**Background**

Small factories use robots to move parts between trays, fixtures and machine tools. They need a floor-mounted six-axis industrial robot arm for parts of a few kilograms. It works behind a fence, so nobody stands beside it while it is driven. The maker is a machine builder. Its shop cannot heat treat metal, and 800 arms a year must pay for any tooling.

**Goals**

- Reach: 900 mm from the base axis to the wrist centre. Payload: 7 kg.
- Permitted load moments: 16.6 Nm on axes 4 and 5, 9.4 Nm on axis 6.
- Top speeds, axes 1 to 6: 370, 310, 410, 550, 550 and 820°/s.
- Travel: base ±170°, forearm roll ±190°, wrist bend ±120°, flange ±360°.
- Repeatability: ±0.03 mm.
- The arm holds its pose when power fails, and knows its position after a weekend switched off.
- At the forearm, the user finds twelve 1 A signal wires and air at 6 bar for three double-acting grippers.

**Constraints**

- Mass: 39 kg, without the controller.
- The forearm, from the roll joint forward, is at most 180 mm wide, to pass between machine pillars.
- No cable or hose runs outside the moving arm.
- Floor fixing: four M10 bolts on a 160 mm square.
- Tool face: ISO 9409-1-31.5-4-M5.
- The controller is a separate cabinet with six 200 V three-phase servo drives and the safety stop circuit.
- Surroundings: a dry hall up to 40 °C, IP40, continuous pick-and-place work.
- Volume: 800 a year. This is a middle-priced product; cost matters, but not ahead of accuracy.

---

**What the load asks of each joint**

The worst static case is the arm stretched out level. I set 25 mm from the base axis to J2, a 440 mm upper arm, and a forearm 435 mm long with a 40 mm offset. The reach is 25 + 440 + √(435² + 40²) = 902 mm. The flange lies 84 mm beyond the wrist centre.

At J2 the payload alone gives 7 × 9.81 × 0.961 = 66 Nm. With the links I estimate 154 Nm. A load at the 16.6 Nm wrist limit sits 242 mm from J5 rather than 84, which adds 11 Nm and makes 165 Nm. J3 sees about 60 Nm, or 71 Nm with that long load. J1 stands upright and carries no weight torque, only acceleration.

**Forks, so that the harness has its own side**

A one-sided shoulder is narrower and has fewer castings. But the J2 motor lies on the joint's axis, so the harness would have to loop round outside, which the brief forbids. A hollow, belt-driven unit like J1's would let it through, but is rated at 99 Nm against 165.

So the turret forks round the upper arm, and the upper arm forks round the elbow. Reducers sit on the near side. On the far side, hollow trunnions in sealed bearings carry the links and pass the wires. The shoulder's lined bore is 84 mm. The motor's 48 mm encoder cap reaches into it and leaves an 18 mm ring for the harness.

The far side of each of these two forks is a separate support. At the shoulder, the trunnion and the opposite collar stand 137 mm apart, and the arm with its reducer fitted spans 187 mm, so a one-piece fork could not be assembled. The far bearings can slide 0.5 mm on their trunnions, so only the reducer locates the link sideways.

**Six drives**

Repeatability calls for reducers without backlash, so all six are strain wave units with crossed roller output bearings. The motors are bought servos with brakes and absolute encoders. With a fence, joint torque sensors are not needed. Torques below allow 75 % efficiency, or the reducer's own limit where that is lower.

| Axis | Motor, reduction | Needed / rated | Motor speed |
|---|---|---|---|
| J1 | 750 W, belt 25:40, 50:1 | acceleration / 99 Nm | 4933 rpm |
| J2 | 750 W, 100:1 | 165 / 178 Nm | 5167 rpm |
| J3 | 400 W, belt 24:24, 80:1 | 71 / 76 Nm | 5467 rpm |
| J4 | 150 W, belt 30:40, 51:1 as the reducer's rigid ring turns | about 17.5 / 24 Nm | 6233 rpm |
| J5 | 150 W, belt 24:32, 50:1 | about 17.5 / 21 Nm | 6111 rpm |
| J6 | 100 W, 50:1 | 9.4 / 11 Nm | 6833 rpm |

The motors allow 7000 rpm. At J2, 80:1 would run slower but give only 2.39 × 80 × 0.75 = 143 Nm. With 100:1 the cam exceeds the 4800 rpm allowed in grease, so this reducer runs in 35 ml of oil, where 7000 is allowed.

Eight M10 screws hold J2's output to the ear. At 45 Nm each clamps about 22.5 kN, and friction carries 8 × 22.5 kN × 0.15 × 27.5 mm = 740 Nm, against a peak of 433.

**Where the motors fit**

J1's motor hangs beside the axis, toward the connector box, which leaves a 25 mm bore for the harness. J3's motor would stand at least 79 mm out of the arm's side if mounted behind its reducer, so it lies across the upper arm, 190 mm from the joint. J4's sits behind the elbow cover, beside a hollow shaft with a 16 mm bore for the harness.

J5's motor lies across the forearm, because the wrist fills the fork. Its belt runs under the near cover. An eccentric idler trims the tension after the motor plate's slots have set it. The forearm is 156 mm wide over its covers and the bump at the input shaft.

J6's motor sits in the wrist body. Driving it from the forearm would save 560 g at the wrist, but needs gears or belts through J5. The motor is a short type, 82 mm long, and ends 36 mm behind the wrist centre, inside the 43 mm barrel radius.

**Hollow links at 800 a year**

Milled from solid, the upper arm would start as a billet of over 40 kg. Pressure die casting does not suit the sand cores that these hollows need. So the nine structural pieces are gravity die cast in A356, with walls of about 5 mm, 1 to 2° of draft on most faces and 1.5 to 2.5 mm of stock on most machined faces. The foundry heat treats them to T6 before milling.

Aluminium outgrows a steel bearing when warm. At 65 °C the 120 mm shoulder seat gains about 0.054 mm, so it is bored 0.06 mm tight. The 0.006 mm left is less than the bearing's own diameter tolerance of 0.015 mm, so the seat's limits have yet to be worked out.

The six covers are moulded ABS, 2.5 mm thick, with screw wells formed in. Caps, pulleys, hollow shafts and bearing plates are turned from 6061, and the input shafts from C45 with ground seats. Motor plates and harness brackets are laser-cut steel, with slots or tie windows cut in the same step.

**Wires that twist instead of sliding**

The harness is loose and greased, and tied on both sides of each joint that it crosses, at mid-travel. Free lengths of 516 mm at J1, 425 mm at J4 and 218 mm at J5 take the twist. Arm and forearm harnesses part at plugs under the arm cover, so the arm support can come off.

Two hoses serve the forearm, one for supply and one for exhaust. Three valves there feed six outlets, which avoids taking six hoses through J4. A lithium cell in the base keeps the encoders counting turns while the cabinet is off.

**Building and servicing it**

The turret is built with the J1 reducer and screwed down from inside the base. The upper arm, with J2 complete, slides onto the near ear, and the turret support closes the fork. Elbow, J4 and forearm tube follow. The arm harness is laid before the arm support goes on, and the forearm harness before the fork. The wrist is built on the bench. J2 is filled through a hole in the ear before its cap closes, and its oil is changed with the cap off.

A 205 mm service loop lets the connector panel come away from the base. Gauge pins zero J3, J4 and J5.

**Check against the brief**

- **Reach:** met, 902 mm against 900.
- **Payload and wrist moments:** J4 to J6 meet the wrist moments on rated torque, with the arm held still. At J2 and J3 the payload isn't shown: they have only about 7 % in hand with the longest load, and the link weights are estimates. Before release I must work out the true weights, the effective torque over a working cycle and what the motors give inside a warm arm; if these use up the 7 %, J2 and J3 need stronger drives. The tilting moments that the output bearings allow are to be confirmed with the supplier.
- **Speeds:** met on motor speed; whether each joint reaches its top speed under full load is to be tested. J3's cam runs at 5467 rpm of 5600 allowed. Motor and reducer ratings need confirming with the suppliers.
- **Travel:** met by the joints; the cables' life at the ends of travel is to be tested. J1's pin is reached at 171.6° and J5's pads at 123°; J4 and J6 have no stop.
- **Repeatability:** to be tested.
- **Holding on power failure:** every motor has a brake; to be tested at full load.
- **Position after a weekend off:** met by the cell: six encoders at 20 µA use about 8 mAh in 64 hours, and even a half-AA lithium cell holds about 1200. With the cabinet off, a capacitor covers a cell change for only about 18 minutes.
- **Signals and air:** twelve wires and six outlets are provided; flow is to be tested.
- **Mass:** missed. I estimate 41.6 kg with wires, 2.6 kg over. The castings must lose that much, and whatever the stronger J1 stop and any stronger drives add; how far their 5 mm walls can be thinned has to be worked out, and may cost stiffness.
- **Forearm width:** met, 156 mm of the 180 allowed.
- **No outside cables:** met; harness and hoses pass inside every joint up to the forearm, and the J6 motor's leads inside J5.
- **Floor fixing:** met, four 11 mm holes for M10 on a 160 mm square.
- **Tool face:** holes, pin hole, recess diameter and the boss's 40 mm are met. The flange's own screw counterbores reach 42 mm across and would break out of a 40 mm boss. So the flange is 45 mm wide round the screw heads, and the boss stands wholly in front of them, notched to let them in. The boss's height of 6 mm and the recess's free depth of 11 mm are to be checked against the standard.
- **200 V drives:** met, with six 200 V motors, one for each drive.
- **IP40, 40 °C and continuous work:** to be tested.
- **Volume and cost:** the processes suit 800 a year; not costed. Whether that number pays for the casting dies and cover moulds must be reckoned before they are ordered.

Three weak spots remain. J1's pin stops only a slow overrun: the stretched arm has about 13.2 kg m² round J1 with the load at the flange, and 7 × (1.144² − 0.986²) = 2.4 more with the longest load. At full speed it then holds about ½ × 15.6 × 6.46² = 326 J, which would break the turret's tab, so the stop circuit and brake must act first. Pin and tab must give way to a buffered steel stop that takes this energy and the motor's push; its force and stroke have to be worked out, and it may need more room in base and turret to keep the ±170°. Screened cables bend tighter than usual at J2, J4, J5 and behind the J4 motor's plug, and need a flex test. The first base and upper arm castings need an X-ray for voids.

The model below still has the old J1 stop and castings. I will not release it until both are changed.

design.py (build123d, millimetres) builds the pieces and their assembly, and ends with product, the parts list, where each made piece names the folder of its shop programs. Its other words: bodies: what moves as one, the first standing still; joins: how the copies of a body hold; joints: a tree, each at 0 in the pose drawn; couples: gears, screws, belts and cables; order: each copy with the way it comes from, and how far; show: about six seconds of the product at work; stands: false if it is held, hung or bolted down; mounted: what a wall, door or bench holds; carries: the load of its use; yearly: how many are made in a year; spec: the ratings, loads, sizes and flows of such a product; drives: what moves each axis; tools: tool points with their payload; harnesses: wires and cables with their ends, holds and runs, cut to length. Part 1 of 5:

FILE: design.py
"""Each link is drawn upright in its own frame: z along the link, x toward its back, y along the level axes.
The drives lie on the near side (-y), the harness on the far side (+y).
An outline is a list of circles (u, v, radius), anticlockwise, joined by tangents; a negative radius is a hollow bend."""

import math
from collections import namedtuple
from functools import cache

from build123d import *


def box(u0, u1, v0, v1, r):
    """The outline of a rectangle with round corners."""
    return [(u1 - r, v0 + r, r), (u1 - r, v1 - r, r), (u0 + r, v1 - r, r), (u0 + r, v0 + r, r)]


def ring(d, count, start=0, centre=(0, 0)):
    """Points on a bolt circle."""
    turns = [math.radians(start + 360 * k / count) for k in range(count)]
    return [(centre[0] + d / 2 * math.cos(t), centre[1] + d / 2 * math.sin(t)) for t in turns]


def grid(du, dv, centre=(0, 0)):
    """The corners of a rectangle, or the ends of a line."""
    return sorted({(centre[0] + a * du / 2, centre[1] + b * dv / 2) for a in (-1, 1) for b in (-1, 1)})


# ---------------------------------------------------------------- axes
J2_OFFSET, J2_HEIGHT, UPPER_ARM, J4_OFFSET, FOREARM, FLANGE_FACE = 25, 375, 440, 40, 435, 84
POSE = {"J1": -90, "J2": 70, "J3": -160, "J4": 0, "J5": 93, "J6": 0}
# The controller limits the ranges and keeps the wrist off the base. The arm works behind a fence
RANGE = {"J1": (-170, 170), "J2": (-105, 133), "J3": (-205, 65), "J4": (-190, 190), "J5": (-120, 120), "J6": (-360, 360)}
STOP = {"J2": (-106, 134), "J3": (-206, 65.5), "J5": (-123, 123)}  # on urethane pads; J1 meets a pin; J4 and J6 make more than a turn and have none
SPEED = {"J1": 370, "J2": 310, "J3": 410, "J4": 550, "J5": 550, "J6": 820}
PAYLOAD_KG, ARM_GRAMS = 7, 39000
CENTRE, J2_AT, J3_AT, J4_AT, J5_AT = (0, 0), (-J2_OFFSET, J2_HEIGHT), (0, UPPER_ARM), (J4_OFFSET, 0), (0, FOREARM)

# ---------------------------------------------------------------- shop sizes
WALL, STOCK, DRAFT, END_DRAFT, PRINT = 5, 2.5, 2, 1.2, 25  # castings: wall, machining stock, draft, draft on stock, length of core prints
COVER_WALL, COVER_FLOOR, COVER_WELL, SEAM = 2.5, 2, 6.6, 0.4  # mouldings
PILOT_PLAY, SHAFT_PLAY, FORK_PLAY, FREE_PLAY, LEAD_IN, SEAL_LEAD_IN = 0.04, 0.02, 0.12, 0.3, 0.5, 2
SHAFT_GRIP, SEAT_PLAY = 0.008, 0.01  # a small bearing is pressed onto its ground shaft, and slides into its seat
HOUSING_GRIP = {"6819": 0.06, "6812": 0.04, "6810": 0.03}  # a large one stays tight in its casting up to 65 C
CAM_GRIP, DOWEL_GRIP, SOFT_GRIP = 0.02, 0.02, 0.3  # on ground shafts, in reamed holes, of rubber
END_FLOAT = 0.5  # a fork's idle bearing slides on its trunnion, so that only the reducer locates the link
PITCH = {3: 0.5, 4: 0.7, 5: 0.8, 6: 1, 8: 1.25, 10: 1.5}
CLEAR = {3: 3.4, 4: 4.5, 5: 5.5, 6: 6.6, 8: 9, 10: 11}
HEAD = {3: 5.5, 4: 7, 5: 8.5, 6: 10, 8: 13, 10: 16}
KEY_RISE = {3: 1.2, 4: 1.5, 5: 2, 6: 2.5}  # of a DIN 6885 key over its shaft; 8 mm shafts take the 3 mm key, as on servo motors
DOWEL, SMALL_DOWEL, WASHER, THICK_WASHER = (5, 12), (3, 8), 0.8, 2
ZERO_PIN = 4  # a gauge pin of this size sets J3, J4 and J5 to zero

# ---------------------------------------------------------------- bought drive parts
Motor = namedtuple("Motor", "watts rated peak frame flange pilot circle screw screws shaft reach key stator brake cap_d cap grams")
MOTOR_750 = Motor(750, 2.39, 7.2, 80, 8, 70, 90, 6, 4, 19, 30, 6, 66, 24, 48, 38, 2700)
MOTOR_400 = Motor(400, 1.27, 3.8, 60, 7, 50, 70, 5, 4, 14, 22, 5, 70, 29, 48, 22, 1450)
MOTOR_150 = Motor(150, 0.48, 1.43, 40, 5, 30, 46, 4, 2, 8, 20, 3, 66, 23, 36, 16, 730)
MOTOR_100 = Motor(100, 0.32, 0.95, 40, 5, 30, 46, 4, 2, 8, 17, 0, 52, 16, 31, 14, 560)
FLAT = 0.375  # a shaft's flat lies so many diameters from its axis
# Flanges and pilots are the usual ones of 80, 60 and 40 frames. All are short robot types, 128, 121, 105 and 82 long, ordered with shortened shafts.

Hat = namedtuple("Hat", "size ratio d ring_d step length cover_d cover flex shaft bore start end outer inner liner grams")
HAT_32 = Hat(32, 50, 142, 115, 16, 38, 70, 8, 82, 45, 36, -20, 44, (132, 12, 5), (100, 12, 5), 56, 3900)  # bolt rings: circle, count, thread
HAT_20 = Hat(20, 50, 90, 70, 9, 29, 68, 7, 50, 30, 21, 2, 44, (84, 12, 3), (60, 8, 4), 38, 1150)
HAT_17 = Hat(17, 50, 80, 60, 9.5, 26.5, 0, 0, 43, 8, 0, 3, 18, (74, 12, 3), (54, 8, 3), 0, 570)  # open at both ends, as SHG-17-50-2SO
Cup = namedtuple("Cup", "size ratio d case nose_d nose length out_d out flex spigot shaft key sunk outer inner grams")
CUP_32 = Cup(32, 100, 138, 12, 113, 40, 57, 80, 15, 79, 100, 19, 6, 0, (125, 12, 6), (55, 8, 10), 2200)  # as CSG-32-100-2UH-LW
CUP_25 = Cup(25, 80, 107, 10, 86, 30, 46, 64, 14, 62, 67, 12, 0, 0, (96, 10, 5), (42, 8, 8), 1100)  # as CSG-25-80-2UH-LW
CUP_17 = Cup(17, 50, 74, 21.5, 0, 0, 20, 46, 6.5, 43, 53, 8, 0, 5, (64, 8, 3), (36, 8, 3), 520)  # with the flat gear set of CSD-17-50
O_RING_CORD, O_RING_GROOVE, SPIGOT = 1.5, 1.2, 2
J2_ADAPTER_HOLES, J2_OUTPUT_O_RING = ring(CUP_32.outer[0], 4, 45), 70
J5_RING_HOLES = ring(*HAT_17.inner[:2], 22.5)
J5_HAT_HOLES = ring(*HAT_17.outer[:2], 135)[:10]  # none over the J6 motor
J5_O_RINGS = (44, 62)  # on the rigid ring and under the hat
CAM_HUB, END_WASHER = 23.5, (6.6, 22, 2)  # a screw and washer clamp the J2 cam's end wall to the motor shaft

BEARING = {"6819": (95, 120, 13), "6812": (60, 78, 10), "6810": (50, 65, 7), "6901": (12, 24, 6), "608": (8, 22, 7), "688": (8, 16, 5), "685": (5, 11, 5)}
SEAL = {"J1": (170, 190, 8), "J4": (80, 100, 7),  # greased, against dust only: the reducers have their own
        "J3": (12, 20, 5), "J5": (8, 12, 3)}  # on the input shafts, between the grease and the belts
Stage = namedtuple("Stage", "main pilot span key key_length")  # an input shaft's two bearings, how far apart they are, and its pulley's key
J3_STAGE, J5_STAGE = Stage("6901", "688", CUP_25.length - CUP_25.out, 4, 12), Stage("688", "685", 21.5, 3, 8)

Belt = namedtuple("Belt", "length pitch width back cord groove depth tip flange face driver driven centres")  # HTD 5M and 3M
J1_BELT = Belt(315, 5, 15, 1.7, 0.57, 3.2, 2.2, 0.5, 1.5, 16.5, 25, 40, 75.3)
J3_BELT = Belt(500, 5, 9, 1.7, 0.57, 3.2, 2.2, 0.5, 1.5, 11, 24, 24, 190)
J4_BELT = Belt(198, 3, 9, 1.2, 0.38, 2, 1.3, 0.3, 1.5, 10.5, 30, 40, 46.25)
J5_BELT = Belt(315, 3, 6, 1.2, 0.38, 2, 1.3, 0.3, 1.5, 7, 24, 32, 114)
FLANK, FLANGE_RISE, TOPPING = 7, 1.7, 0.15  # a tooth gap's flank angle; a pulley's flange and its blank over the teeth

Pad = namedtuple("Pad", "length width thick holes grams")  # urethane, bonded to a steel strip
LONG_PAD, SHORT_PAD, PAD_STRIP = Pad(90, 22, 10, grid(60, 0), 48), Pad(40, 18, 8, grid(26, 0), 15), 2

# ---------------------------------------------------------------- base
FOOT, FOOT_HEIGHT, FOOT_CORNER, FOOT_PAD, FOOT_PAD_FROM = 190, 16, 10, 10.5, 69  # the seats take ISO 7089 M10 washers
FOOT_HOLES, FOOT_DOWELS = grid(160, 160), grid(170, 0)
BASE_LOW_D, BASE_NECK, BASE_TOP_D, BASE_TOP = 176, 22, 210, 225
BOX_HALF, BOX_EAVES, BOX_TOP = 66, 175, 185
BOX_FLARE = [(0, 79, 83), (42, 76.5, 81.5), (60, 70.5, 78.5), (76, 68.3, 72), (98, 67.6, 67.9)]  # y, half width at the foot and at the eaves
BOX_FACE, BOX_WALL = 160, 10
BOX_WINDOW = box(-54, 54, 19, 171, 6)
STOP_RIB, RIB_BLEND, STOP_AT = (19, 66, 128), 6, (0, 113.5)  # the rib's tip and root widths and its reach; the J1 stop pin, met at 171.6 degrees
STOP_PIN, STOP_PIN_DEPTH = (13, 36, 2.5), 27  # a heavy spring pin and its wall; it stops a slow overrun, not a run-away at full speed
ZERO_BLOCK, ZERO_BLOCK_FACE, ZERO_NOTCH = box(-9, 9, 210, 236, 3), 107, 6
EYE_PAD_D, EYE_PAD_Z, EYE_PAD_FACE = 20, 203, 106
EYE_THREAD = 16  # for DIN 580 M8 eye bolts
BASE_WELL_D, DECK_UNDER, DECK_TOP, DECK_HOLE = 182, 172, 182, 74
BASE_OPENING = [(0, 0, 66), (46, 88, 14), (30, 112, 14), (-30, 112, 14), (-46, 88, 14)]
BOTTOM_SEAT, BOTTOM_LAP, BOTTOM_THICK = 7.5, 12, 3
BOTTOM_HOLES = [*grid(100, 0, (0, -50)), *grid(135, 0, (0, 40)), *grid(50, 0, (0, 131))]
J1_MOTOR_AT, J1_MOTOR_FACE, J1_PLATE = (0, J1_BELT.centres), 137, 6
J1_POSTS = grid(100, 26)  # from the motor's axis
J1_WASHER = (6.4, 17, 3)  # DIN 6340 M6, across the plate's slots
J1_PULLEY_Z = DECK_TOP + HAT_32.start + SPIGOT - J1_BELT.flange - J1_BELT.face
J1_LINER = (29, 25, 106, 64)  # hollow shaft: outside, bore, length, flange
BOARD_SIZE, BOARD_THICK, BOARD_AT, BOARD_SEAT, BOARD_HOLES = (98, 36), 1.6, (0, 152), 127, grid(89, 16)
BOARD_BOSS, BOARD_BOSS_DEPTH = box(-4.5, 4.5, -4.5, 4.5, 3), 12  # behind the webs that carry the board; the lower two flank the J1 motor plate
BOARD_HOLE_D, BOARD_PLUG_AT, CELL_AT, CELL_PEGS, CELL_PEG_D = 3.2, (17, -11), (-26, 7.5), [(2.75, 6), (49.25, -6)], 2.65
BASE_POCKET, BASE_POCKET_TOP = [(-72, -9, 5), (-55, -9, 5), (-55, 22, 6), (-70, 22, 6), (-72, 9, 5)], 13.5  # for bracket and earth lug
BASE_BRACKET_AT, BASE_EARTH_AT = (-61.5, 0), (-70, 22)

PANEL_THICK, GASKET, GASKET_SQUEEZE = 5, 1, 0.15
PANEL_FACE = BOX_FACE + GASKET - GASKET_SQUEEZE + PANEL_THICK
MAIN_DEPTH, SIGNAL_DEPTH, UNION_DEPTH, TOOL_SOCKET_DEPTH, LAMP_DEPTH = 16, 12, 14, 11, 11  # behind their panels' faces
PANEL_HOLES = [(0, 178), *grid(120, 0, (0, 153)), *grid(120, 0, (0, 83)), *grid(120, 0, (0, 12)), (0, 12)]
MAIN_AT, MAIN_CUTOUT, MAIN_HOLES = (0, 40), (82, 35), grid(103, 32)  # heavy-duty housing, size 16B
SIGNAL_AT, SIGNAL_CUTOUT, SIGNAL_HOLES = (25, 96), 25, grid(29, 29)
UNIONS, UNION_THREAD = grid(0, 30, (-22, 103)), 12

# ---------------------------------------------------------------- turret
SKIRT_UNDER, SKIRT_TOP, EAR_R = 226, 235, 68
# z, front, back, front crease, back crease
TURRET_ROWS = [(232, -104, 104.5, -42, 42, 95.6, 104.3, 0), (242, -93, 104, -43, 42, 96.5, 105, 0.05), (251, -85.5, 102, -44, 42, 98, 106.5, 0.15),
               (260, -80, 87, -46, 42.5, 100, 108.5, 0.55), (271, -78, 79, -50, 43.5, 102.5, 111, 0.95), (289, -80, 72, -58, 45, 106, 114.5, 1),
               (326, -85, 62, -77, 46, 110.5, 119, 1), (354, -91.5, 54, -87.5, 45.5, 112, 120, 1), (375, -95, 47.5, -92, 43, 112, 120, 1)]
EAR_CROWN, EAR_CREASE, FLANK_FROM, FLANK_LEAN = 120, 112, 89, 3
EAR_INNER, EAR_PAD, EAR_PAD_D = 85, 81, 133
EAR_COLLAR, EAR_COLLAR_D, EAR_HOLE = 70, 128, 30  # the near ear's collar round the J2 reducer, and the hole by which its oil is changed
SADDLE = [(105, 200, 10), (79, 250, 18), (-10, 189, 100), (-75, 256, 18), (-100, 200, 10)]  # the crowned floor between the ears
TAB_REACH, TAB_WIDTH, TAB_TOP = 117, 20, 256
TURRET_SPIGOT_END, TURRET_SEAT, TURRET_FLOOR, TURRET_HOLE = 214, DECK_TOP + HAT_32.length, 236, 76
TURRET_SPLIT, TURRET_WINDOW = 64, box(-32, 28, 247, 279, 8)
TURRET_SUPPORT_HOLES, TURRET_DOWELS = grid(134, 14, (2, 249.5)), grid(100, 0, (0, 262))
J2_OUTPUT, J2_WEB, J2_PILOT, CAP_HOLLOW, CAP_O_RING = 107, 8, 4, (80, 10.5), 81
Cap = namedtuple("Cap", "d thick seat circle start plug")
SHOULDER_CAP, ELBOW_CAP = Cap(100, 16, J2_OUTPUT + J2_WEB, 92, 57, (-17.5, -23)), Cap(90, 5.5, 103, 80, 56, (-11, -19))
TURRET_COVER_SEAT, TURRET_TRAY = 95, 90
TURRET_COVER_HOLES = {(-25, 437): 90, (45, 335): 0, (-72, 322): 200, (29, 241): 270, (-25, 241): 270}  # place: the way its well opens
TURRET_COVER_PLUGS, TURRET_PLUG_SEAT = grid(80, 0, J2_AT), 115
TURRET_BRACKET_AT, TURRET_BRACKET_PAD, TURRET_EARTH_AT = (-1, 302), 91, (26, 304)
PLUG_D = 10

# ---------------------------------------------------------------- upper arm
ARM_OUTLINE = [(0, 0, 70), (-672, 335, 750), (0, UPPER_ARM, 72.5), (-411, 158, -380), (-81, 75, -40)]
ARM_LEAN, EDGE_R = 1.5, 2
# z, x of the crown
ARM_ROWS = [(-80, 0, 83, 2.5, 83, 2.5), (100, 15, 83, 2.5, 83, 2.5), (170, 20, 95, 2.5, 94, 5), (235, 20, 106, 2.5, 104, 7),
            (310, 15, 108, 2.5, 108, 8), (440, 0, 108, 2.5, 108, 8), (520, 0, 104.5, 2.5, 98, 8)]
SHOULDER_HALF, SHOULDER_FLAT_D = 80, 146
J2_ADAPTER, J2_ADAPTER_RIM, J2_ADAPTER_BORE, J2_ADAPTER_PILOT, J2_ADAPTER_PLAY, J2_SEAT_WEB = 7.5, 5, 50, 110, 0.12, 21
BACK_STOP, FRONT_STOP, STOP_WEB = (1.4, 107), 10, (8, 22)  # where the J2 pads meet the arm: the back's lean and height, the angle on the front's arc; the rib behind
SHOULDER_BARREL = [(80, -80, 5), (80, 27, 5), (63, 43, -10), (0, 0, 65), (-36, 61, -5), (-80, 50, 5), (-80, -80, 5)]
FEED_RIB_D, FEED_RIBS = 24, ring(138, 4, 180)[:3]  # beads inside the barrel, by which the reducer's seat feeds the bearing's as they freeze
J2_REAR = J2_OUTPUT - CUP_32.length
J2_SEAT, J2_MOTOR_FACE = J2_REAR - J2_ADAPTER_RIM, J2_REAR - J2_ADAPTER
J2_RECESS = [(95, -85, 12), (95, 19, 12), (66, 33, -2), (0, 0, 71), (-35, 65, -2), (-95, 51, 12), (-95, -85, 12)]  # for the reducer's flange
CROTCH, LEG_INNER, LEG_PAD, LEG_PAD_D = 290, 63, 61, 130
ARM_SPLIT, SUPPORT_START = 62, 75
ARM_SUPPORT_HOLES, ARM_DOWELS = [(63, 81), (-31, 81), (64, 185), (-23, 185)], [(-14, 82), (62, 275)]
ARM_WINDOW = box(-16, 50, 112, 283, 6)
BELT_FLOOR, BELT_ROOF = 68, 96
J3_SEAT, J3_PLATE, J3_SEAT_WEB, J3_WEB_HOLE, J3_WELL_D = 72, 6, 8, 78, 70
NIPPLE_AT, NIPPLE_THREAD = (-11.5, 20), (6, 5.5)  # on the bearing plate, behind the elbow cap's plug
J3_REAR = J3_SEAT - J3_PLATE
J3_OUTPUT = J3_REAR - CUP_25.length
J3_MOTOR_AT = ring(2 * J3_BELT.centres, 1, -85, J3_AT)[0]
J3_MOTOR_FACE, J3_MOTOR_PLATE, J3_PLATE_HOLES, J3_PLATE_BOSS_D, J3_PULLEY_Y = 73, 5, grid(76, 20, (0, 12)), 9, 81.5
PANEL_SEAT = 100
PANEL_ENDS = [(2, 435, 215), (-36, 635, 270)]  # the arcs of the arm panel's two ends
PANEL_WINDOW = [(40, 236, 8), (56, 252, 8), (56, 345, 10), (-30, 345, 10), (-21, 252, 8), (-6, 236, 8)]
ARM_PANEL_HOLES, ARM_PANEL_CAPPED = [(61, 236), (-24, 229)], [(58.5, 375), (-43, 359)]
ARM_LUG, ARM_LUG_AT, ARM_LUG_FACE = box(-16, 16, -8, 8, 4), (0, 243), 83
ARM_COVER_SEAT, ARM_TRAY = 84, 68
ARM_COVER_END = [(15, 312, 104), (0, 470, 100)]
ARM_COVER_HOLES = {(67, 240): 330, (-27, 231): 210, (67, 381): 0, (-47, 347): 190, (-11, 502): 100}  # place: the way to the rim
ARM_COVER_PLUGS, ARM_PLUG_SEAT = ring(80, 2, 10, J3_AT), 103.5
ARM_BRACKET_AT, ARM_EARTH_AT, LEG_BRACKET_AT, LEG_BRACKET_PAD = (16, 116), (40, 105), (20, 318), 72
J3_ANVIL_FOOT, J3_LUG_FOOT, J3_ZERO = (42, 70), (-42, 16), 55  # the stops on the crotch, and the radius of the zero holes
SCOOP_R, SCOOP_FROM, J3_LUG_HOLLOW = 82, 141.5, [(-6, CROTCH - 4, 8), (-16, CROTCH + 10.5, 4)]  # the crotch clears the turning forearm's corners
TRUNNION_WALL, SLEEVE_WALL, SLEEVE_BARB, SLEEVE_NOSE = 4, 1.5, 0.6, 2

# ---------------------------------------------------------------- elbow housing
ELBOW_OUTLINE = [(0, 0, 72), (72, -38, 30), (88, 170, 14), (-3, 170, 14), (-47, 91, -30)]
FORE_DEPTH, FORE_CROWN, J4_SEAM = 114, 4.5, 143
ELBOW_HALF, FORE_HALF = 60, 58
ELBOW_TOP, ELBOW_BACK = J4_SEAM - 0.5, 94
ELBOW_CREASE = [(-80, 59), (150, 95.5)]  # z, x where the side breaks toward the cover
J3_WEB, J3_PILOT, J3_RECESS = 9, 5, 49.5
J3_STOP_Z, ELBOW_EARTH_AT = (117, 131), (26, -38)  # the pad on the back, and where the front meets the other
J4_OUTPUT, J4_DECK = 137, 10
J4_SEAT = J4_OUTPUT - HAT_20.length
J4_PULLEY_Z = J4_OUTPUT - HAT_20.end + SPIGOT - J4_BELT.flange - J4_BELT.face
J4_MOTOR_AT, J4_MOTOR_FACE, J4_PLATE, J4_POSTS, J4_POST_SCREW = (J4_OFFSET + J4_BELT.centres, 0), 76, 4, grid(0, 84, (86, 0)), 40
J4_POST_SEAT = J4_MOTOR_FACE + J4_POST_SCREW - THICK_WASHER  # with J4 turned 42 degrees, a straight driver reaches either screw past the forearm
J4_SHIELD_X, J4_SHIELD = 58, 72  # the motor plate's leg, which carries the harness
J4_LINER = (19, 16, 62, 46)  # hollow shaft: outside, bore, length, flange
ELBOW_COVER_ROWS = [(-48, 47, 4), (-24, 48, 19), (92, 53, 19), (140, 54, 3)]  # z, half width, height
ELBOW_NOTCH_Z, ELBOW_NOTCH_FLOOR = 103, 51.5
ELBOW_COVER_HOLES = {(48, ELBOW_NOTCH_Z): 0, (-48, ELBOW_NOTCH_Z): 180, (42, -31): 0, (-42, -31): 180}
LAMP_AT, LAMP_SEAT, LAMP_THREAD = (28, 84), 109, 8  # lit while the drives are on; nothing is worked by hand here, as the elbow folds onto it

# ---------------------------------------------------------------- forearm
TUBE_UNDER, TUBE_TOP = J4_SEAM + 0.5, 235
TUBE_SPIGOT_END, TUBE_FLOOR, TUBE_FLANGE, TUBE_HOLE, FORK_PILOT, FORE_WALL = 134, 146, 12, 50, 72, 5
TUBE_ROOT, TUBE_BRACKET_AT, TUBE_POCKET = 10, (0, 31), 7  # the floor's thickness round the spigot; the bracket, sunk under the fork
FORK_HOLES, FORK_DOWEL, FORK_FLOOR, FORK_HOLE, ACCESS_D = grid(80, 32), (0, -46), 243, 62, 12
NOTCH_X, NOTCH_W, NOTCH_LENGTH = 48.5, 7, 8
FORK_OUTLINE = [(37, 220, 20), (-243, 315, 300), (0, FOREARM, 44.5), (243, 315, 300), (-37, 220, 20)]
FORK_SEAT, FORK_INNER, FORK_CROTCH = 57, 49.5, 353
J5_STOP_Z, J5_LUG_FOOT, J5_ZERO = 55, 28, 38  # where the pads meet the output housing, their lugs' reach, the radius of the zero holes
FORK_WINDOW = box(-43, 43, FORK_FLOOR, 346, 6)
FORE_COVER_ROWS = [(190, 0, 59, 3, 59, 3), (TUBE_TOP, 0, 65.5, 3, 65.5, 3), (315, 0, 77, 3, 77, 3), (FOREARM, 0, 75, 3, 75, 3), (490, 0, 71, 3, 71, 3)]
FORE_COVER_R, J5_BUMP = 14, (26, 14.5, 4, 2.3)  # the bump over the J5 input shaft: foot, crown, height, and how far its foot is drawn toward the elbow
FORE_COVER_HOLES = {(47.5, 240): 315, (-47.5, 240): 225, (45.5, 360): 0, (-45.5, 360): 180, (0, 471): 90}
FAR_COVER_HOLES = {**FORE_COVER_HOLES, (-36.5, 432): 180}
J5_REAR, J5_PLATE, J5_PLATE_PILOT = 52, 2.5, 48
J5_OUTPUT = J5_REAR - HAT_17.length
J5_MOTOR_AT, J5_MOTOR_FACE, J5_MOTOR_PLATE, J5_PLATE_HOLES, J5_PULLEY_Y = (0, FOREARM - J5_BELT.centres), 52, 4, grid(60, 0), 62
IDLER_AT, IDLER_THROW, IDLER_COLLAR, IDLER_WASHER = (12.5, 361), 1.3, 6.5, (3.2, 9, 0.8)
TOOL_PANEL, TOOL_PANEL_SEAT, TOOL_PANEL_THICK, TOOL_WINDOW = box(-30, 30, 252, 318, 5), 55, 2, box(-20, 20, 256, 310, 4)
TOOL_PANEL_HOLES, TOOL_SOCKET_AT = grid(50, 52, (0, 285)), (0, 297)
MANIFOLD_AT, MANIFOLD, VALVE, VALVE_STEP, VALVE_SOCKET = (0, 271), (36, 28, 14), (10, 27, 16), 11, 5
AIR_PORTS = [(k * VALVE_STEP, v) for k in (-1, 0, 1) for v in (-8, 8)]
MANIFOLD_HOLES, AIR_INLET = grid(22, 0), 10
FORK_TIE_AT, FORK_EARTH_AT = (-22, 361), (30, 354)

# ---------------------------------------------------------------- wrist
WRIST_R, WRIST_NECK_D, WRIST_FLANGE_UNDER, WRIST_FACE = 43, 66, 41, 47
WRIST_WEB = 22  # half the width of the web between flange and barrel
WRIST_HALF, WRIST_ROOM, WRIST_CHAMBER, LEAD_WAY = 45, 44, (-10, 36, 74), box(-6, 6, 0, 33, 4)  # the J6 motor's leads pass the way into the chamber
TRUNNION_SEAT, TRUNNION_FLOOR, TRUNNION_BORE, J5_BEARING_SEAT, TIE_TURN = 43, 4.5, 44, 51, 135
TRUNNION_HOLES, WRIST_TIE_AT, LEAD_HOLE_AT, LEAD_HOLE = ring(36, 4, TIE_TURN + 45)[:3], ring(22, 1, TIE_TURN)[0], ring(28, 1, TIE_TURN - 70)[0], 14
HOUSING_D, HOUSING_TOP, HOUSING_HOLES = 90, 63.5, ring(82, 12, 15)
HOUSING_PILOT, HOUSING_UNDER, HOUSING_RECESS, J6_MOTOR_FACE, J6_REAR = 72, 45, 55, 46, 51
HOUSING_DOWEL, FLANGE_DOWEL = (41.5, 0), (-18, 0)  # at the zero of J6, the flange's pin hole stands by the housing's dowel hole
FLANGE_D, FLANGE_UNDER = 45, J6_REAR + CUP_17.length
FLANGE_CIRCLE, FLANGE_THREAD, FLANGE_RECESS, FLANGE_PIN = 31.5, 5, 20, 5  # holes and recess of ISO 9409-1-31.5-4-M5
FLANGE_BOSS_D, FLANGE_BOSS = 40, 6  # its boss, and how far that stands in front of the flange's screw heads

BRACKET_THICK, BRACKET_FOOT, BRACKET_WIDTH, BRACKET_LOW, BRACKET_TALL = 1.5, 14, 22, 13, 32
BRACKET_HOLES = grid(0, 12, (9.5, 0))


# ================================================================ places and features
NEAR, FAR, TOP, UNDER, BACK, FRONT = (0, -1, 0), (0, 1, 0), (0, 0, 1), (0, 0, -1), (1, 0, 0), (-1, 0, 0)
FEATURES = []  # the feature tree of the pieces built so far; the machine programs are worked out from it


def slope(degrees):
    return math.tan(math.radians(degrees))


def moved(points, by):
    return [(p[0] + by[0], p[1] + by[1], *p[2:]) for p in points]


def spot(side, level, point):
    """The point with the coordinate level along the side's axis; point holds the other two, in the order x, y, z."""
    coordinates = list(point)
    coordinates.insert([abs(c) for c in side].index(1), level)
    return Vector(*coordinates)


def at(side, level, point=CENTRE, turn=0):
    """A place whose z points toward the side."""
    return Plane(spot(side, level, point), FAR if side[0] else BACK, side).location * Rot(0, 0, turn)


def on(side, level, points=(CENTRE,)):
    return [at(side, level, p) for p in points]


def outline(side, level, circles, inset=0):
    """The closed line round the circles, as a belt would lie."""
    circles = [(u, v, r - inset) for u, v, r in circles]
    if len(circles) == 1:
        return Wire.make_circle(abs(circles[0][2]), Plane(at(side, level, circles[0][:2])))
    pairs = list(zip(circles, circles[1:] + circles[:1]))
    ways = [math.atan2(b[1] - a[1], b[0] - a[0]) + math.asin((a[2] - b[2]) / math.dist(a[:2], b[:2])) for a, b in pairs]
    touch = lambda c, way: spot(side, level, (c[0] + c[2] * math.sin(way), c[1] - c[2] * math.cos(way)))
    edges = []
    for k, (a, b) in enumerate(pairs):
        sweep = (ways[k] - ways[k - 1]) % math.tau - math.tau * (a[2] < 0)
        edges.append(Edge.make_three_point_arc(*(touch(a, ways[k - 1] + sweep * f) for f in (0, 0.5, 1))))
        edges.append(Edge.make_line(touch(a, ways[k]), touch(b, ways[k])))
    return Wire(edges)


def prism(side, start, end, circles, inset=0, draft=0):
    """The outline drawn from one level to another, narrowing by the draft."""
    if not draft:
        return Solid.extrude(Face(outline(side, start, circles, inset)), spot(side, end - start, CENTRE))
    taper = slope(draft) * abs(end - start)
    if len(circles) == 1:
        (u, v, r), way = circles[0], spot(side, end - start, CENTRE).normalized()
        return Solid.make_cone(r - inset, r - inset - taper, abs(end - start), Plane(at(tuple(way), start, (u, v))))
    return Solid.make_loft([outline(side, start, circles, inset), outline(side, end, circles, inset + taper)], ruled=True)


def drum(side, start, end, d, centre=CENTRE, draft=0):
    return prism(side, start, end, [(*centre, d / 2)], draft=draft)


def block(x=(-300, 300), y=(-300, 300), z=(-300, 600)):
    return Solid.make_box(x[1] - x[0], y[1] - y[0], z[1] - z[0], Plane((x[0], y[0], z[0])))


def parted(circles, near, far, inset=0, draft=DRAFT):
    """A side outline, drafted both ways from the parting plane y = 0."""
    levels = (-near, 0, far)
    return Solid.make_loft([outline(FAR, y, circles, inset + slope(draft) * abs(y)) for y in levels], ruled=True)


def hub(d, low, high):
    """A round boss along z, with draft on its ends."""
    rise = slope(END_DRAFT) * d / 2
    return drum(TOP, low - 5, high + 5, d) & parted(box(-d, d, low - rise, high + rise, 4), d, d, draft=END_DRAFT)


def crowned(circles, half, inset=0):
    """A side outline whose rim is crowned as the forearm's is."""
    return Solid.make_loft([outline(FAR, y, circles, inset + FORE_CROWN * (y / FORE_HALF) ** 2) for y in (-half, 0, half)])


def even(rows, count):
    """Rows at even steps, on curves that pass through the given ones and never overshoot them."""
    steps = [math.hypot(b[0] - a[0], max(abs(v - u) for u, v in zip(a[1:], b[1:]))) for a, b in zip(rows, rows[1:])]
    rates = [[(v - u) / h for u, v in zip(a, b)] for a, b, h in zip(rows, rows[1:], steps)]
    slopes = [rates[0], *([2 * p * q / (p + q) if p * q > 0 else 0 for p, q in zip(a, b)] for a, b in zip(rates, rates[1:])), rates[-1]]
    for i in range(count):
        s, k = i * sum(steps) / (count - 1), 0
        while k < len(steps) - 1 and s > steps[k]:
            s, k = s - steps[k], k + 1
        t, h = s / steps[k], steps[k]
        yield [(1 + 2 * t) * (1 - t) ** 2 * a + t * (1 - t) ** 2 * h * p + t * t * (3 - 2 * t) * b + t * t * (t - 1) * h * q
               for a, b, p, q in zip(rows[k], rows[k + 1], slopes[k], slopes[k + 1])]


def sides(rows, inset=0):
    """All that lies between a link's two crowned side faces."""
    reach, sections = 105, []
    for z, x, near, near_fall, far, far_fall in even(rows, 16):
        a, b = (Edge.make_bezier(*(Vector(x + k * reach, way * (half - inset + fall * (reach / 70) ** 2 * (-1 if k else 1)), z) for k in (way, 0, -way)))
                for way, half, fall in ((-1, near, near_fall), (1, far, far_fall)))
        sections.append(Wire([a, Edge.make_line(a @ 1, b @ 0), b, Edge.make_line(b @ 1, a @ 0)]))
    return Solid.make_loft(sections)


def side_edges(part, ways=(-1, 1)):
    """The edges round a link's side faces."""
    return [e for way in ways for e in max((f for f in part.faces() if way * f.normal_at().Y > 0.7), key=lambda f: f.area).edges()]


def chamfered(profile):
    """Points (radius, z) of a profile whose corners are (diameter, z) or (diameter, z, chamfer)."""
    corners, points = [Vector(p[0] / 2, p[1]) for p in profile], []
    for k, (p, corner) in enumerate(zip(profile, corners)):
        beside = (corners[k - 1], corners[(k + 1) % len(corners)])
        points += [corner + (q - corner).normalized() * p[2] for q in beside] if len(p) > 2 else [corner]
    return [(p.X, p.Y) for p, q in zip(points, points[1:] + points[:1]) if (p - q).length > 1e-6]


def revolved(profile):
    return Solid.revolve(Face(Wire.make_polygon([(r, 0, z) for r, z in chamfered(profile)])), 360, Axis.Z)


def remove(*solids):
    for solid in solids:
        add(solid, mode=Mode.SUBTRACT)


def keep(solid):
    add(solid, mode=Mode.INTERSECT)


def cast(body, *cores):
    """A casting or moulding: its outer body, less its cores."""
    add(body)
    remove(*cores)
    FEATURES.append(dict(kind="cast", body=body, cores=cores))


def turned(profile):
    add(revolved(profile))
    FEATURES.append(dict(kind="turned", profile=chamfered(profile)))


def necked(d, start, end):
    """A wide groove in a turned piece."""
    remove(revolved([(d, start), (d + 5, start), (d + 5, end), (d, end)]))
    FEATURES.append(dict(kind="necked", d=d, start=start, end=end))


def ground(*rounds):
    """Diameters of a turned piece that are ground to size, each with its two ends."""
    FEATURES.append(dict(kind="ground", rounds=rounds))


def sink(places, profile, **feature):
    tool = revolved(profile)
    add([tool.moved(place) for place in places], mode=Mode.SUBTRACT)
    FEATURES.append(dict(places=places, **feature))


def drill_point(d):
    return d / 2 / slope(59)


def drilled(places, d, depth):
    """Plain holes through a wall of that depth."""
    end = depth + 0.5
    sink(places, [(0, 0), (d, 0), (d, -end), (0, -end - drill_point(d))], kind="drilled", d=d, tip=end + drill_point(d))


def tapped(places, d, depth, through=False):
    core, depth = round(d - PITCH[d] + 0.01, 1), depth + 2 * PITCH[d] * through
    end = depth + 2 * PITCH[d] * (not through)
    sink(places, [(0, 0), (d, 0), (d, -depth), (core, -depth), (core, -end), (0, -end - drill_point(core))],
         kind="tapped", d=d, depth=depth, core=core, tip=end + drill_point(core))


def reamed(places, d, depth):
    core, end = round(d - 0.2, 1), depth + 1
    sink(places, [(0, 0), (d + 0.6, 0), (d, -0.3), (d, -depth), (core, -depth), (core, -end), (0, -end - drill_point(core))],
         kind="reamed", d=d, depth=depth, core=core, tip=end + drill_point(core))


def bored(places, d, depth, over=0, fit=False, lead=LEAD_IN):
    """A round recess with a flat floor, cut from over the place; a fit has a lead-in."""
    mouth = [(0, 0), (d + 2 * lead, 0), (d, -lead)] if fit else [(0, over), (d, over)]
    sink(places, [*mouth, (d, -depth), (0, -depth)], kind="bored", d=d, depth=depth, over=over, fit=fit, lead=lead)


def milled(side, floor, height, region):
    """All that stands over the floor, within an outline or a face, is cut away."""
    face = region if isinstance(region, Face) else Face(outline(side, floor, region))
    remove(Solid.extrude(face, Vector(side) * height))
    FEATURES.append(dict(kind="milled", places=on(side, floor), face=face, height=height))


def faced(side, level, height=7):
    milled(side, level, height, box(-250, 250, -250, 600, 20))


def spigot(place, d, length, clear=1000, lead=LEAD_IN):
    """A round pilot that ends at the place; the face round it is cut down by its length."""
    sink([place], [(d - 2 * lead, 0), (clear, 0), (clear, -length), (d, -length), (d, -lead)], kind="spigot", d=d, depth=length, clear=clear, lead=lead)


def dowelled(places, dowel, tight):
    """Holes that grip one half of a dowel, or slide onto the other."""
    d, length = dowel
    reamed(places, d - DOWEL_GRIP if tight else d + SHAFT_PLAY, length / 2 + (not tight))


def wells(side, seat, holes, grow=0):
    """The screw wells of a cover, each round or open toward the rim; grown by a wall, they are its bosses."""
    way, r = sum(side), COVER_WELL / 2
    holes = holes if isinstance(holes, dict) else dict.fromkeys(holes)
    shapes = [[(*p, r)] if turn is None else [(*p, r), (*ring(30, 1, turn, p)[0], r + 1)] for p, turn in holes.items()]
    return [prism(side, seat + way * COVER_FLOOR * (not grow), seat + way * 40, shape, -grow, -1) for shape in shapes]


def cover(skin, room, side, seat, holes, ports=(), port_seat=0, port_d=PLUG_D - 2, relief=None):
    """A moulded cover: a shell on a flat seat, with screw wells, and sunk ports for plugs."""
    way = sum(side)
    with BuildPart() as outside:
        add(skin)
        remove(*wells(side, seat, holes), *(drum(side, seat, seat + way * 5, CLEAR[3], p) for p in holes))
        for p in ports:
            remove(drum(side, port_seat, port_seat + way * 10, port_d + 3, p, -3), drum(side, port_seat - way * COVER_FLOOR, port_seat, port_d, p))
    with BuildPart() as inside:
        add(room)
        remove(*wells(side, seat, holes, 1.6))
        remove(*(drum(side, port_seat - way * COVER_FLOOR, port_seat + way * 10, port_d + 7, p, -3) for p in ports))
        if relief:
            add(relief)
    cast(outside.part, inside.solids().sort_by(SortBy.VOLUME)[-1])


def bracket_holes(place, level=0, side=TOP):
    return [place * p for p in on(side, level, BRACKET_HOLES)]


def pad_holes(place, pad, level=0):
    return [place * p for p in on(TOP, level, pad.holes)]


def lug(place, pad, foot, floor, grow=1):
    """A cast seat for a stop pad, or the anvil that meets one: from the slanted place down to its foot on the floor."""
    edges = sorted(((place * Pos(0, way * (pad.width / 2 + grow), 0)).position for way in (-1, 1)), key=lambda p: -p.X)
    side = Face(Wire.make_polygon([*((x, 0, floor) for x in sorted(foot)), *edges]))
    return Solid.extrude(side, (0, pad.length + 2 * grow, 0)).moved(Pos(0, -pad.length / 2 - grow, 0))


def arm_at(j2):
    return Pos(-J2_OFFSET, 0, J2_HEIGHT) * Rot(0, -j2, 0)


def elbow_at(j3):
    return Pos(0, 0, UPPER_ARM) * Rot(0, -90 - j3, 0)


def wrist_at(j5):
    return Pos(0, 0, FOREARM) * Rot(0, -j5, 0)


BASE_BRACKET = at(TOP, BASE_POCKET_TOP - BRACKET_THICK, BASE_BRACKET_AT, 180)  # rises through the opening
TURRET_BRACKET = at(FAR, TURRET_BRACKET_PAD, TURRET_BRACKET_AT)
ARM_BRACKET = at(NEAR, ARM_SPLIT + BRACKET_THICK, ARM_BRACKET_AT, -90)  # hangs into the window
LEG_BRACKET = at(FAR, LEG_BRACKET_PAD, LEG_BRACKET_AT)
TUBE_BRACKET = at(UNDER, TUBE_TOP - TUBE_POCKET + BRACKET_THICK, TUBE_BRACKET_AT, -90)  # hangs into the bore

# Each stop pad lies flat against the other link as that stands at the stop
ARM_STOP_FACES = [Rot(0, BACK_STOP[0], 0) * at(FRONT, ARM_OUTLINE[0][2], (0, BACK_STOP[1]), 180),
                  Pos(spot(FAR, 0, ARM_OUTLINE[3][:2])) * Rot(0, FRONT_STOP, 0) * at(BACK, -ARM_OUTLINE[3][2])]
J2_PADS = [arm_at(angle) * face * Pos(0, 0, -LONG_PAD.thick) for angle, face in zip(STOP["J2"], ARM_STOP_FACES)]
ELBOW_PAD = at(BACK, ELBOW_BACK, (0, J3_STOP_Z[0]))
J3_ANVIL = elbow_at(STOP["J3"][0]) * ELBOW_PAD * at(UNDER, SHORT_PAD.thick)
CROTCH_PAD = elbow_at(STOP["J3"][1]) * at(BACK, J4_OFFSET - FORE_DEPTH / 2 - SHORT_PAD.thick, (0, J3_STOP_Z[1]))
J5_PADS = [wrist_at(angle) * at(side, -side[0] * (HOUSING_D / 2 + SHORT_PAD.thick), (0, J5_STOP_Z)) for angle, side in zip(STOP["J5"], (FRONT, BACK))]


# ================================================================ skins
def box_outline(y, foot, eaves, low, rise=0):
    """The arched section of the connector box."""
    with BuildSketch(Plane.XZ.offset(-y)) as arch:
        with BuildLine():
            Polyline((eaves, BOX_EAVES + rise), (foot, low), (-foot, low), (-eaves, BOX_EAVES + rise))
            ThreePointArc((-eaves, BOX_EAVES + rise), (0, BOX_TOP + rise), (eaves, BOX_EAVES + rise))
        make_face()
        fillet(arch.vertices(), 7)
    return arch.sketch.face()


def rib_section(y, width, top):
    """The stop pin's rib, blended into the roof of the connector box."""
    x = width / 2 + RIB_BLEND
    roof = BOX_TOP - (BOX_TOP - BOX_EAVES) * (x / BOX_HALF) ** 2
    half = [(x + 1, roof - 2.2, 2), (x, roof + RIB_BLEND, -RIB_BLEND), (width / 2 - 2, top - 2, 2)]
    return Face(outline(FAR, y, half + [(-u, v, r) for u, v, r in half[::-1]]))


def turret_section(z, front, back, front_crease, back_crease, half, crown, square):
    """Round at the skirt; higher up, a flat front and back with flanks that slant to the crowned sides."""
    k = math.sin(math.acos(2 * TURRET_ROWS[0][4] / BASE_TOP_D))
    ramp = lambda u: math.log1p(math.exp((abs(u) * half - FLANK_FROM) / 5))

    def flank(x, crease, way):
        lean = math.copysign(FLANK_LEAN, crease - x)
        round_ = lambda u: (crease - x) * (1 - math.sqrt(1 - (k * u) ** 2)) / (1 - math.sqrt(1 - k * k))
        flat = lambda u: lean * u + (crease - x - lean) * (ramp(u) - ramp(0)) / (ramp(1) - ramp(0))
        steps = [0, 0.2, 0.4, 0.55, 0.68, 0.79, 0.9, 1]
        return Edge.make_spline([Vector(x + (1 - square) * round_(u) + square * flat(u), way * u * half, z) for u in steps], parameters=steps)

    def side(way):
        return Edge.make_bezier((front_crease, way * half, z), ((front_crease + back_crease) / 2, way * (2 * crown - half), z), (back_crease, way * half, z))

    return Wire([flank(front, front_crease, -1), side(-1), flank(back, back_crease, -1), flank(back, back_crease, 1), side(1), flank(front, front_crease, 1)])


@cache
def turret_skin(inset=0):
    rows = [(z, a + inset * (2 - q), b - inset * (2 - q), c + inset * (0.7 + 0.3 * q), d - inset * (0.7 + 0.3 * q), half - inset, crown - inset, q)
            for z, a, b, c, d, half, crown, q in TURRET_ROWS]
    inner, outer = EAR_R - 1 - inset, EAR_R - 1 + FLANK_LEAN - inset
    for degrees in (20, 32, 44, 55, 65, 74, 82):  # the round top of the ears, with domed sides
        rise, crease = inner * math.sin(math.radians(degrees)), inner * math.cos(math.radians(degrees))
        rim = math.sqrt(outer ** 2 - rise ** 2)
        crown = EAR_CROWN - (EAR_CROWN - EAR_CREASE) * (rise / inner) ** 2
        rows.append((J2_HEIGHT + rise, *(x - J2_OFFSET for x in (-rim, rim, -crease, crease)), EAR_CREASE - inset, crown - inset, 1))
    return Solid.make_loft([turret_section(*row) for row in even(rows, 38)])

@cache
def arm_skin(inset=0):
    with BuildPart() as skin:
        add(parted(ARM_OUTLINE, 115, 115, inset, ARM_LEAN))
        keep(sides(ARM_ROWS, inset))
        fillet(side_edges(skin.part), EDGE_R)
    return skin.part


@cache
def elbow_skin(inset=0):
    half = lambda x: ELBOW_HALF - 1 - inset - (x - 30) ** 2 / 1500
    with BuildPart() as skin:
        for z, crease in ELBOW_CREASE:
            with BuildSketch(Plane.XY.offset(z)):
                with BuildLine():
                    arc = ThreePointArc(*((x, half(x)) for x in (-80, 0, crease)))
                    Polyline(arc @ 1, (110, half(crease) - slope(15) * (110 - crease)), (110, 0))
                    Line(arc @ 0, (-80, 0))
                    mirror(about=Plane.XZ)
                make_face()
        loft(ruled=True)
        keep(crowned(ELBOW_OUTLINE, ELBOW_HALF + 2, inset))
    return skin.part


@cache
def fore_cover_skin(way, inset=0):
    with BuildPart() as skin:
        add(prism(FAR, way * 30, way * 80, FORK_OUTLINE, FORE_CROWN - 0.6 + inset, 1))
        keep(sides(FORE_COVER_ROWS, inset))
        fillet(side_edges(skin.part, [way]), FORE_COVER_R - inset)
        keep(prism(FAR, way * FORK_SEAT, way * 80, box(-80, 80, TUBE_TOP + SEAM, 500, 8), inset, 2))
        if way < 0:
            (d, crown, height, drawn), foot = J5_BUMP, inset + 0.5 - FORE_COVER_ROWS[3][2]
            add(Solid.make_loft([outline(NEAR, foot, [(0, FOREARM - drawn, d / 2)], inset / 4), outline(NEAR, foot - height, [(*J5_AT, crown / 2)], inset / 4)], ruled=True))
    return skin.part


def elbow_cover_skin(inset=0):
    sections = []
    for z, half, height in ELBOW_COVER_ROWS:
        x0, x1, y = ELBOW_BACK - 1, ELBOW_BACK + height - inset * 1.08, half - inset
        arch = [Edge.make_bezier((x0, way * y, z), (x0 + 0.8 * (x1 - x0), way * (y - 1.5), z), (x1, way * y * 0.8, z), (x1, 0, z)) for way in (-1, 1)]
        sections.append(Wire([*arch, Edge.make_line((x0, y, z), (x0, -y, z))]))
    with BuildPart() as skin:
        add(Solid.make_loft(sections, ruled=True))
        keep(prism(BACK, ELBOW_BACK, 130, box(-70, 70, ELBOW_COVER_ROWS[0][0] + 0.5, ELBOW_COVER_ROWS[-1][0] - 0.5, 8), inset, 1.5))
    return skin.part


def tube_section(z, inset=0):
    with BuildSketch(Plane.XY.offset(z)) as section:
        x, y = FORE_DEPTH / 2 - inset, FORE_HALF - inset
        with BuildLine():
            arc = ThreePointArc((x - FORE_CROWN, -y), (x, 0), (x - FORE_CROWN, y))
            Line(arc @ 0, (0, -y))
            Line(arc @ 1, (0, y))
            mirror(about=Plane.YZ)
        make_face()
        fillet(section.vertices().filter_by(lambda v: abs(v.X) > 1), 3)
    return section.sketch.face()


def panel_region(y, inset=0):
    """The band of the upper arm between the panel's two curved ends."""
    with BuildSketch(Plane.XZ.offset(-y)) as band:
        with Locations(PANEL_ENDS[0][:2]):
            Circle(PANEL_ENDS[0][2] - inset)
        with Locations(PANEL_ENDS[1][:2]):
            Circle(PANEL_ENDS[1][2] + inset, mode=Mode.SUBTRACT)
        Rectangle(220, 1000, mode=Mode.INTERSECT)
    return band.sketch.face()


# ================================================================ castings
def make_base():
    top, low = BASE_TOP + STOCK, -STOCK
    with BuildPart() as body:
        with BuildSketch(Plane.XZ) as barrel:
            Polygon((0, 8), (FOOT / 2 - 1, 8), (FOOT / 2 - 1, FOOT_HEIGHT), (BASE_LOW_D / 2 - 0.5, FOOT_HEIGHT), (BASE_TOP_D / 2, BASE_TOP), (BASE_TOP_D / 2, top + 5), (0, top + 5), align=None)
            fillet(barrel.vertices().sort_by_distance((BASE_LOW_D / 2 - 1, FOOT_HEIGHT, 0))[0], BASE_NECK - FOOT_HEIGHT - 1)
        revolve(axis=Axis.Z)
        keep(parted(box(-150, 150, -50, top + 2, 5), 120, 120, draft=END_DRAFT))
        with BuildPart() as foot:
            add(parted(box(-FOOT / 2 - 1, FOOT / 2 + 1, low - 2, FOOT_HEIGHT + 1.5, 3), FOOT / 2, FOOT / 2, draft=1.1))
            with Locations(*grid(FOOT, FOOT)):
                Box(FOOT_CORNER * math.sqrt(2), FOOT_CORNER * math.sqrt(2), 60, rotation=(0, 0, 45), mode=Mode.SUBTRACT)
        fall = lambda y: slope(1.1) * (BOX_FACE + STOCK - y)
        loft([box_outline(y, foot, eaves, low + 0.5 - fall(y), fall(y)) for y, foot, eaves in even([*BOX_FLARE, (BOX_FACE + STOCK, BOX_HALF, BOX_HALF)], 14)])
        tip, root, reach = STOP_RIB
        loft([rib_section(90, root, top - 0.1), rib_section(reach, tip, top - 0.9)], ruled=True)
        add(prism(NEAR, -ZERO_BLOCK_FACE, -95, ZERO_BLOCK, draft=-35) & parted(box(-20, 20, 0, top + 1.8, 4), 110, 110, draft=END_DRAFT))
        for side in (BACK, FRONT):
            add(drum(side, side[0] * (EYE_PAD_FACE + 1.5), side[0] * 95, EYE_PAD_D, (0, EYE_PAD_Z), -30))
    with BuildPart() as core:
        inner = lambda z: BASE_LOW_D - 2 * WALL + (BASE_TOP_D - BASE_LOW_D) * (z - BASE_NECK) / (BASE_TOP - BASE_NECK)
        roof = DECK_UNDER - 2
        add(revolved([(0, FOOT_HEIGHT), (inner(FOOT_HEIGHT), FOOT_HEIGHT), (inner(roof), roof), (0, roof)]))
        fillet(core.edges().filter_by(GeomType.CIRCLE), 4)
        with BuildPart():
            loft([box_outline(y, half - WALL, half - WALL, FOOT_HEIGHT, -WALL) for y, half in ((0, BOX_HALF + 4), (BOX_FACE - BOX_WALL, BOX_HALF + 0.5))], ruled=True)
            remove(drum(TOP, roof, top, inner(roof) + 2 * WALL))
        for way in (-1, 1):  # pads for the motor plate, webs for the battery board
            remove(prism(TOP, J1_MOTOR_FACE + J1_PLATE + 2, top, box(*sorted((way * 42, way * 100)), 53, 97, 6)),
                   prism(FAR, BOARD_SEAT + 2 - WALL, BOARD_SEAT + 2, box(*sorted((way * 40, way * 90)), 138, top, 4)))
        remove(*(prism(FAR, BOARD_SEAT - BOARD_BOSS_DEPTH, BOARD_SEAT, moved(BOARD_BOSS, p)) for p in moved(BOARD_HOLES, BOARD_AT)))
        remove(*(drum(TOP, J1_MOTOR_FACE + J1_PLATE - 2, roof, 13, p) for p in moved(J1_POSTS, J1_MOTOR_AT)))
        remove(prism(TOP, FOOT_HEIGHT - 1, BASE_POCKET_TOP + 7, box(-95, -65, -19, 33, 5)))  # roofs the pocket
        add(prism(TOP, 0, BASE_POCKET_TOP - 2, BASE_POCKET, 2))
        add(prism(TOP, -PRINT - 10, FOOT_HEIGHT + 1, BASE_OPENING) & parted(box(-99, 99, -PRINT - 5, 99, 9), 150, 150))
        add(prism(FAR, BOX_FACE - BOX_WALL - 1, BOX_FACE + PRINT, BOX_WINDOW, 1.5, DRAFT))
        boss, ledge = HAT_32.ring_d + 2 * WALL, BASE_TOP - SEAL["J1"][2] - 4
        add(revolved([(0, roof - 1), (DECK_HOLE - 2 * STOCK, roof - 1), (DECK_HOLE - 2 * STOCK, DECK_TOP + 3), (boss, DECK_TOP + 3), (boss + 10, DECK_TOP - 2),
                      (inner(DECK_TOP) - 2, DECK_TOP - 2, 4), (inner(ledge) - 2, ledge - 4), (BASE_WELL_D, ledge), (BASE_WELL_D, top + PRINT), (0, top + PRINT)]))
        remove(*(drum(side, side[0] * (EYE_PAD_FACE - EYE_THREAD - 7), side[0] * EYE_PAD_FACE, 16, (0, EYE_PAD_Z), -DRAFT) for side in (BACK, FRONT)))
    with BuildPart() as base:
        cast(body.part, core.part)
        faced(UNDER, 0)
        milled(UNDER, BOTTOM_SEAT, BOTTOM_SEAT, Face(outline(UNDER, BOTTOM_SEAT, BASE_OPENING, -BOTTOM_LAP)))
        tapped(on(UNDER, BOTTOM_SEAT, BOTTOM_HOLES), 4, FOOT_HEIGHT - BOTTOM_SEAT, through=True)
        milled(UNDER, BASE_POCKET_TOP, BASE_POCKET_TOP - BOTTOM_SEAT, BASE_POCKET)
        tapped(bracket_holes(BASE_BRACKET, BRACKET_THICK, UNDER), 3, 7, through=True)
        tapped(on(UNDER, BASE_POCKET_TOP, [BASE_EARTH_AT]), 4, 7, through=True)
        drilled(on(UNDER, 0, FOOT_HOLES), CLEAR[10], FOOT_HEIGHT + 1)
        reamed(on(UNDER, 0, FOOT_DOWELS), 6, 8)
        bored(on(UNDER, DECK_UNDER, ring(*HAT_32.inner[:2])), 18, 0, over=4)
        bored(on(UNDER, J1_MOTOR_FACE + J1_PLATE, moved(J1_POSTS, J1_MOTOR_AT)), 18, 0, over=4)
        tapped(on(UNDER, J1_MOTOR_FACE + J1_PLATE, moved(J1_POSTS, J1_MOTOR_AT)), 6, 13)
        faced(TOP, BASE_TOP)
        bored(on(TOP, BASE_TOP), SEAL["J1"][1], SEAL["J1"][2] + 1, fit=True)
        bored(on(TOP, DECK_TOP + 3), HAT_32.ring_d, 3, fit=True)
        bored(on(TOP, DECK_TOP), DECK_HOLE, DECK_TOP - DECK_UNDER + 3)
        drilled(on(TOP, DECK_TOP, ring(*HAT_32.inner[:2])), CLEAR[5], DECK_TOP - DECK_UNDER)
        bored(on(TOP, BASE_TOP, [STOP_AT]), STOP_PIN[0], STOP_PIN_DEPTH)
        faced(FAR, BOX_FACE)
        milled(FAR, BOX_FACE - BOX_WALL - 1, BOX_WALL + 1, BOX_WINDOW)
        milled(FAR, BOARD_SEAT, 3, moved(box(-53, 53, -22, 19, 6), BOARD_AT))
        tapped(on(FAR, BOX_FACE, PANEL_HOLES), 4, 9.5)
        tapped(on(FAR, BOARD_SEAT, moved(BOARD_HOLES, BOARD_AT)), 3, 7.5)
        milled(NEAR, 3 - ZERO_BLOCK_FACE, 4, [(0, BASE_TOP - 5, ZERO_NOTCH / 2), (0, BASE_TOP + 6, ZERO_NOTCH / 2)])
        for side in (BACK, FRONT):
            bored(on(side, side[0] * EYE_PAD_FACE, [(0, EYE_PAD_Z)]), EYE_PAD_D + 6, 0, over=2)
            tapped(on(side, side[0] * EYE_PAD_FACE, [(0, EYE_PAD_Z)]), 8, EYE_THREAD)
            for way in (-1, 1):  # the floor bolts' seats are cut from the side, as the barrel overhangs them
                milled(side, side[0] * FOOT_PAD_FROM, FOOT / 2 + 1 - FOOT_PAD_FROM, box(*sorted((way * (FOOT_PAD_FROM - 5), way * FOOT)), FOOT_PAD, BASE_NECK + 2, 5))
    return base.part


def ear_gap(grow=0):
    """The room between the turret's ears."""
    with BuildPart() as gap:
        add(parted(box(-125, 125, 262 - 2 * grow, 470, 10), EAR_INNER + grow, EAR_INNER + grow))
        remove(prism(FAR, -100, 100, SADDLE, grow))
    return gap.part
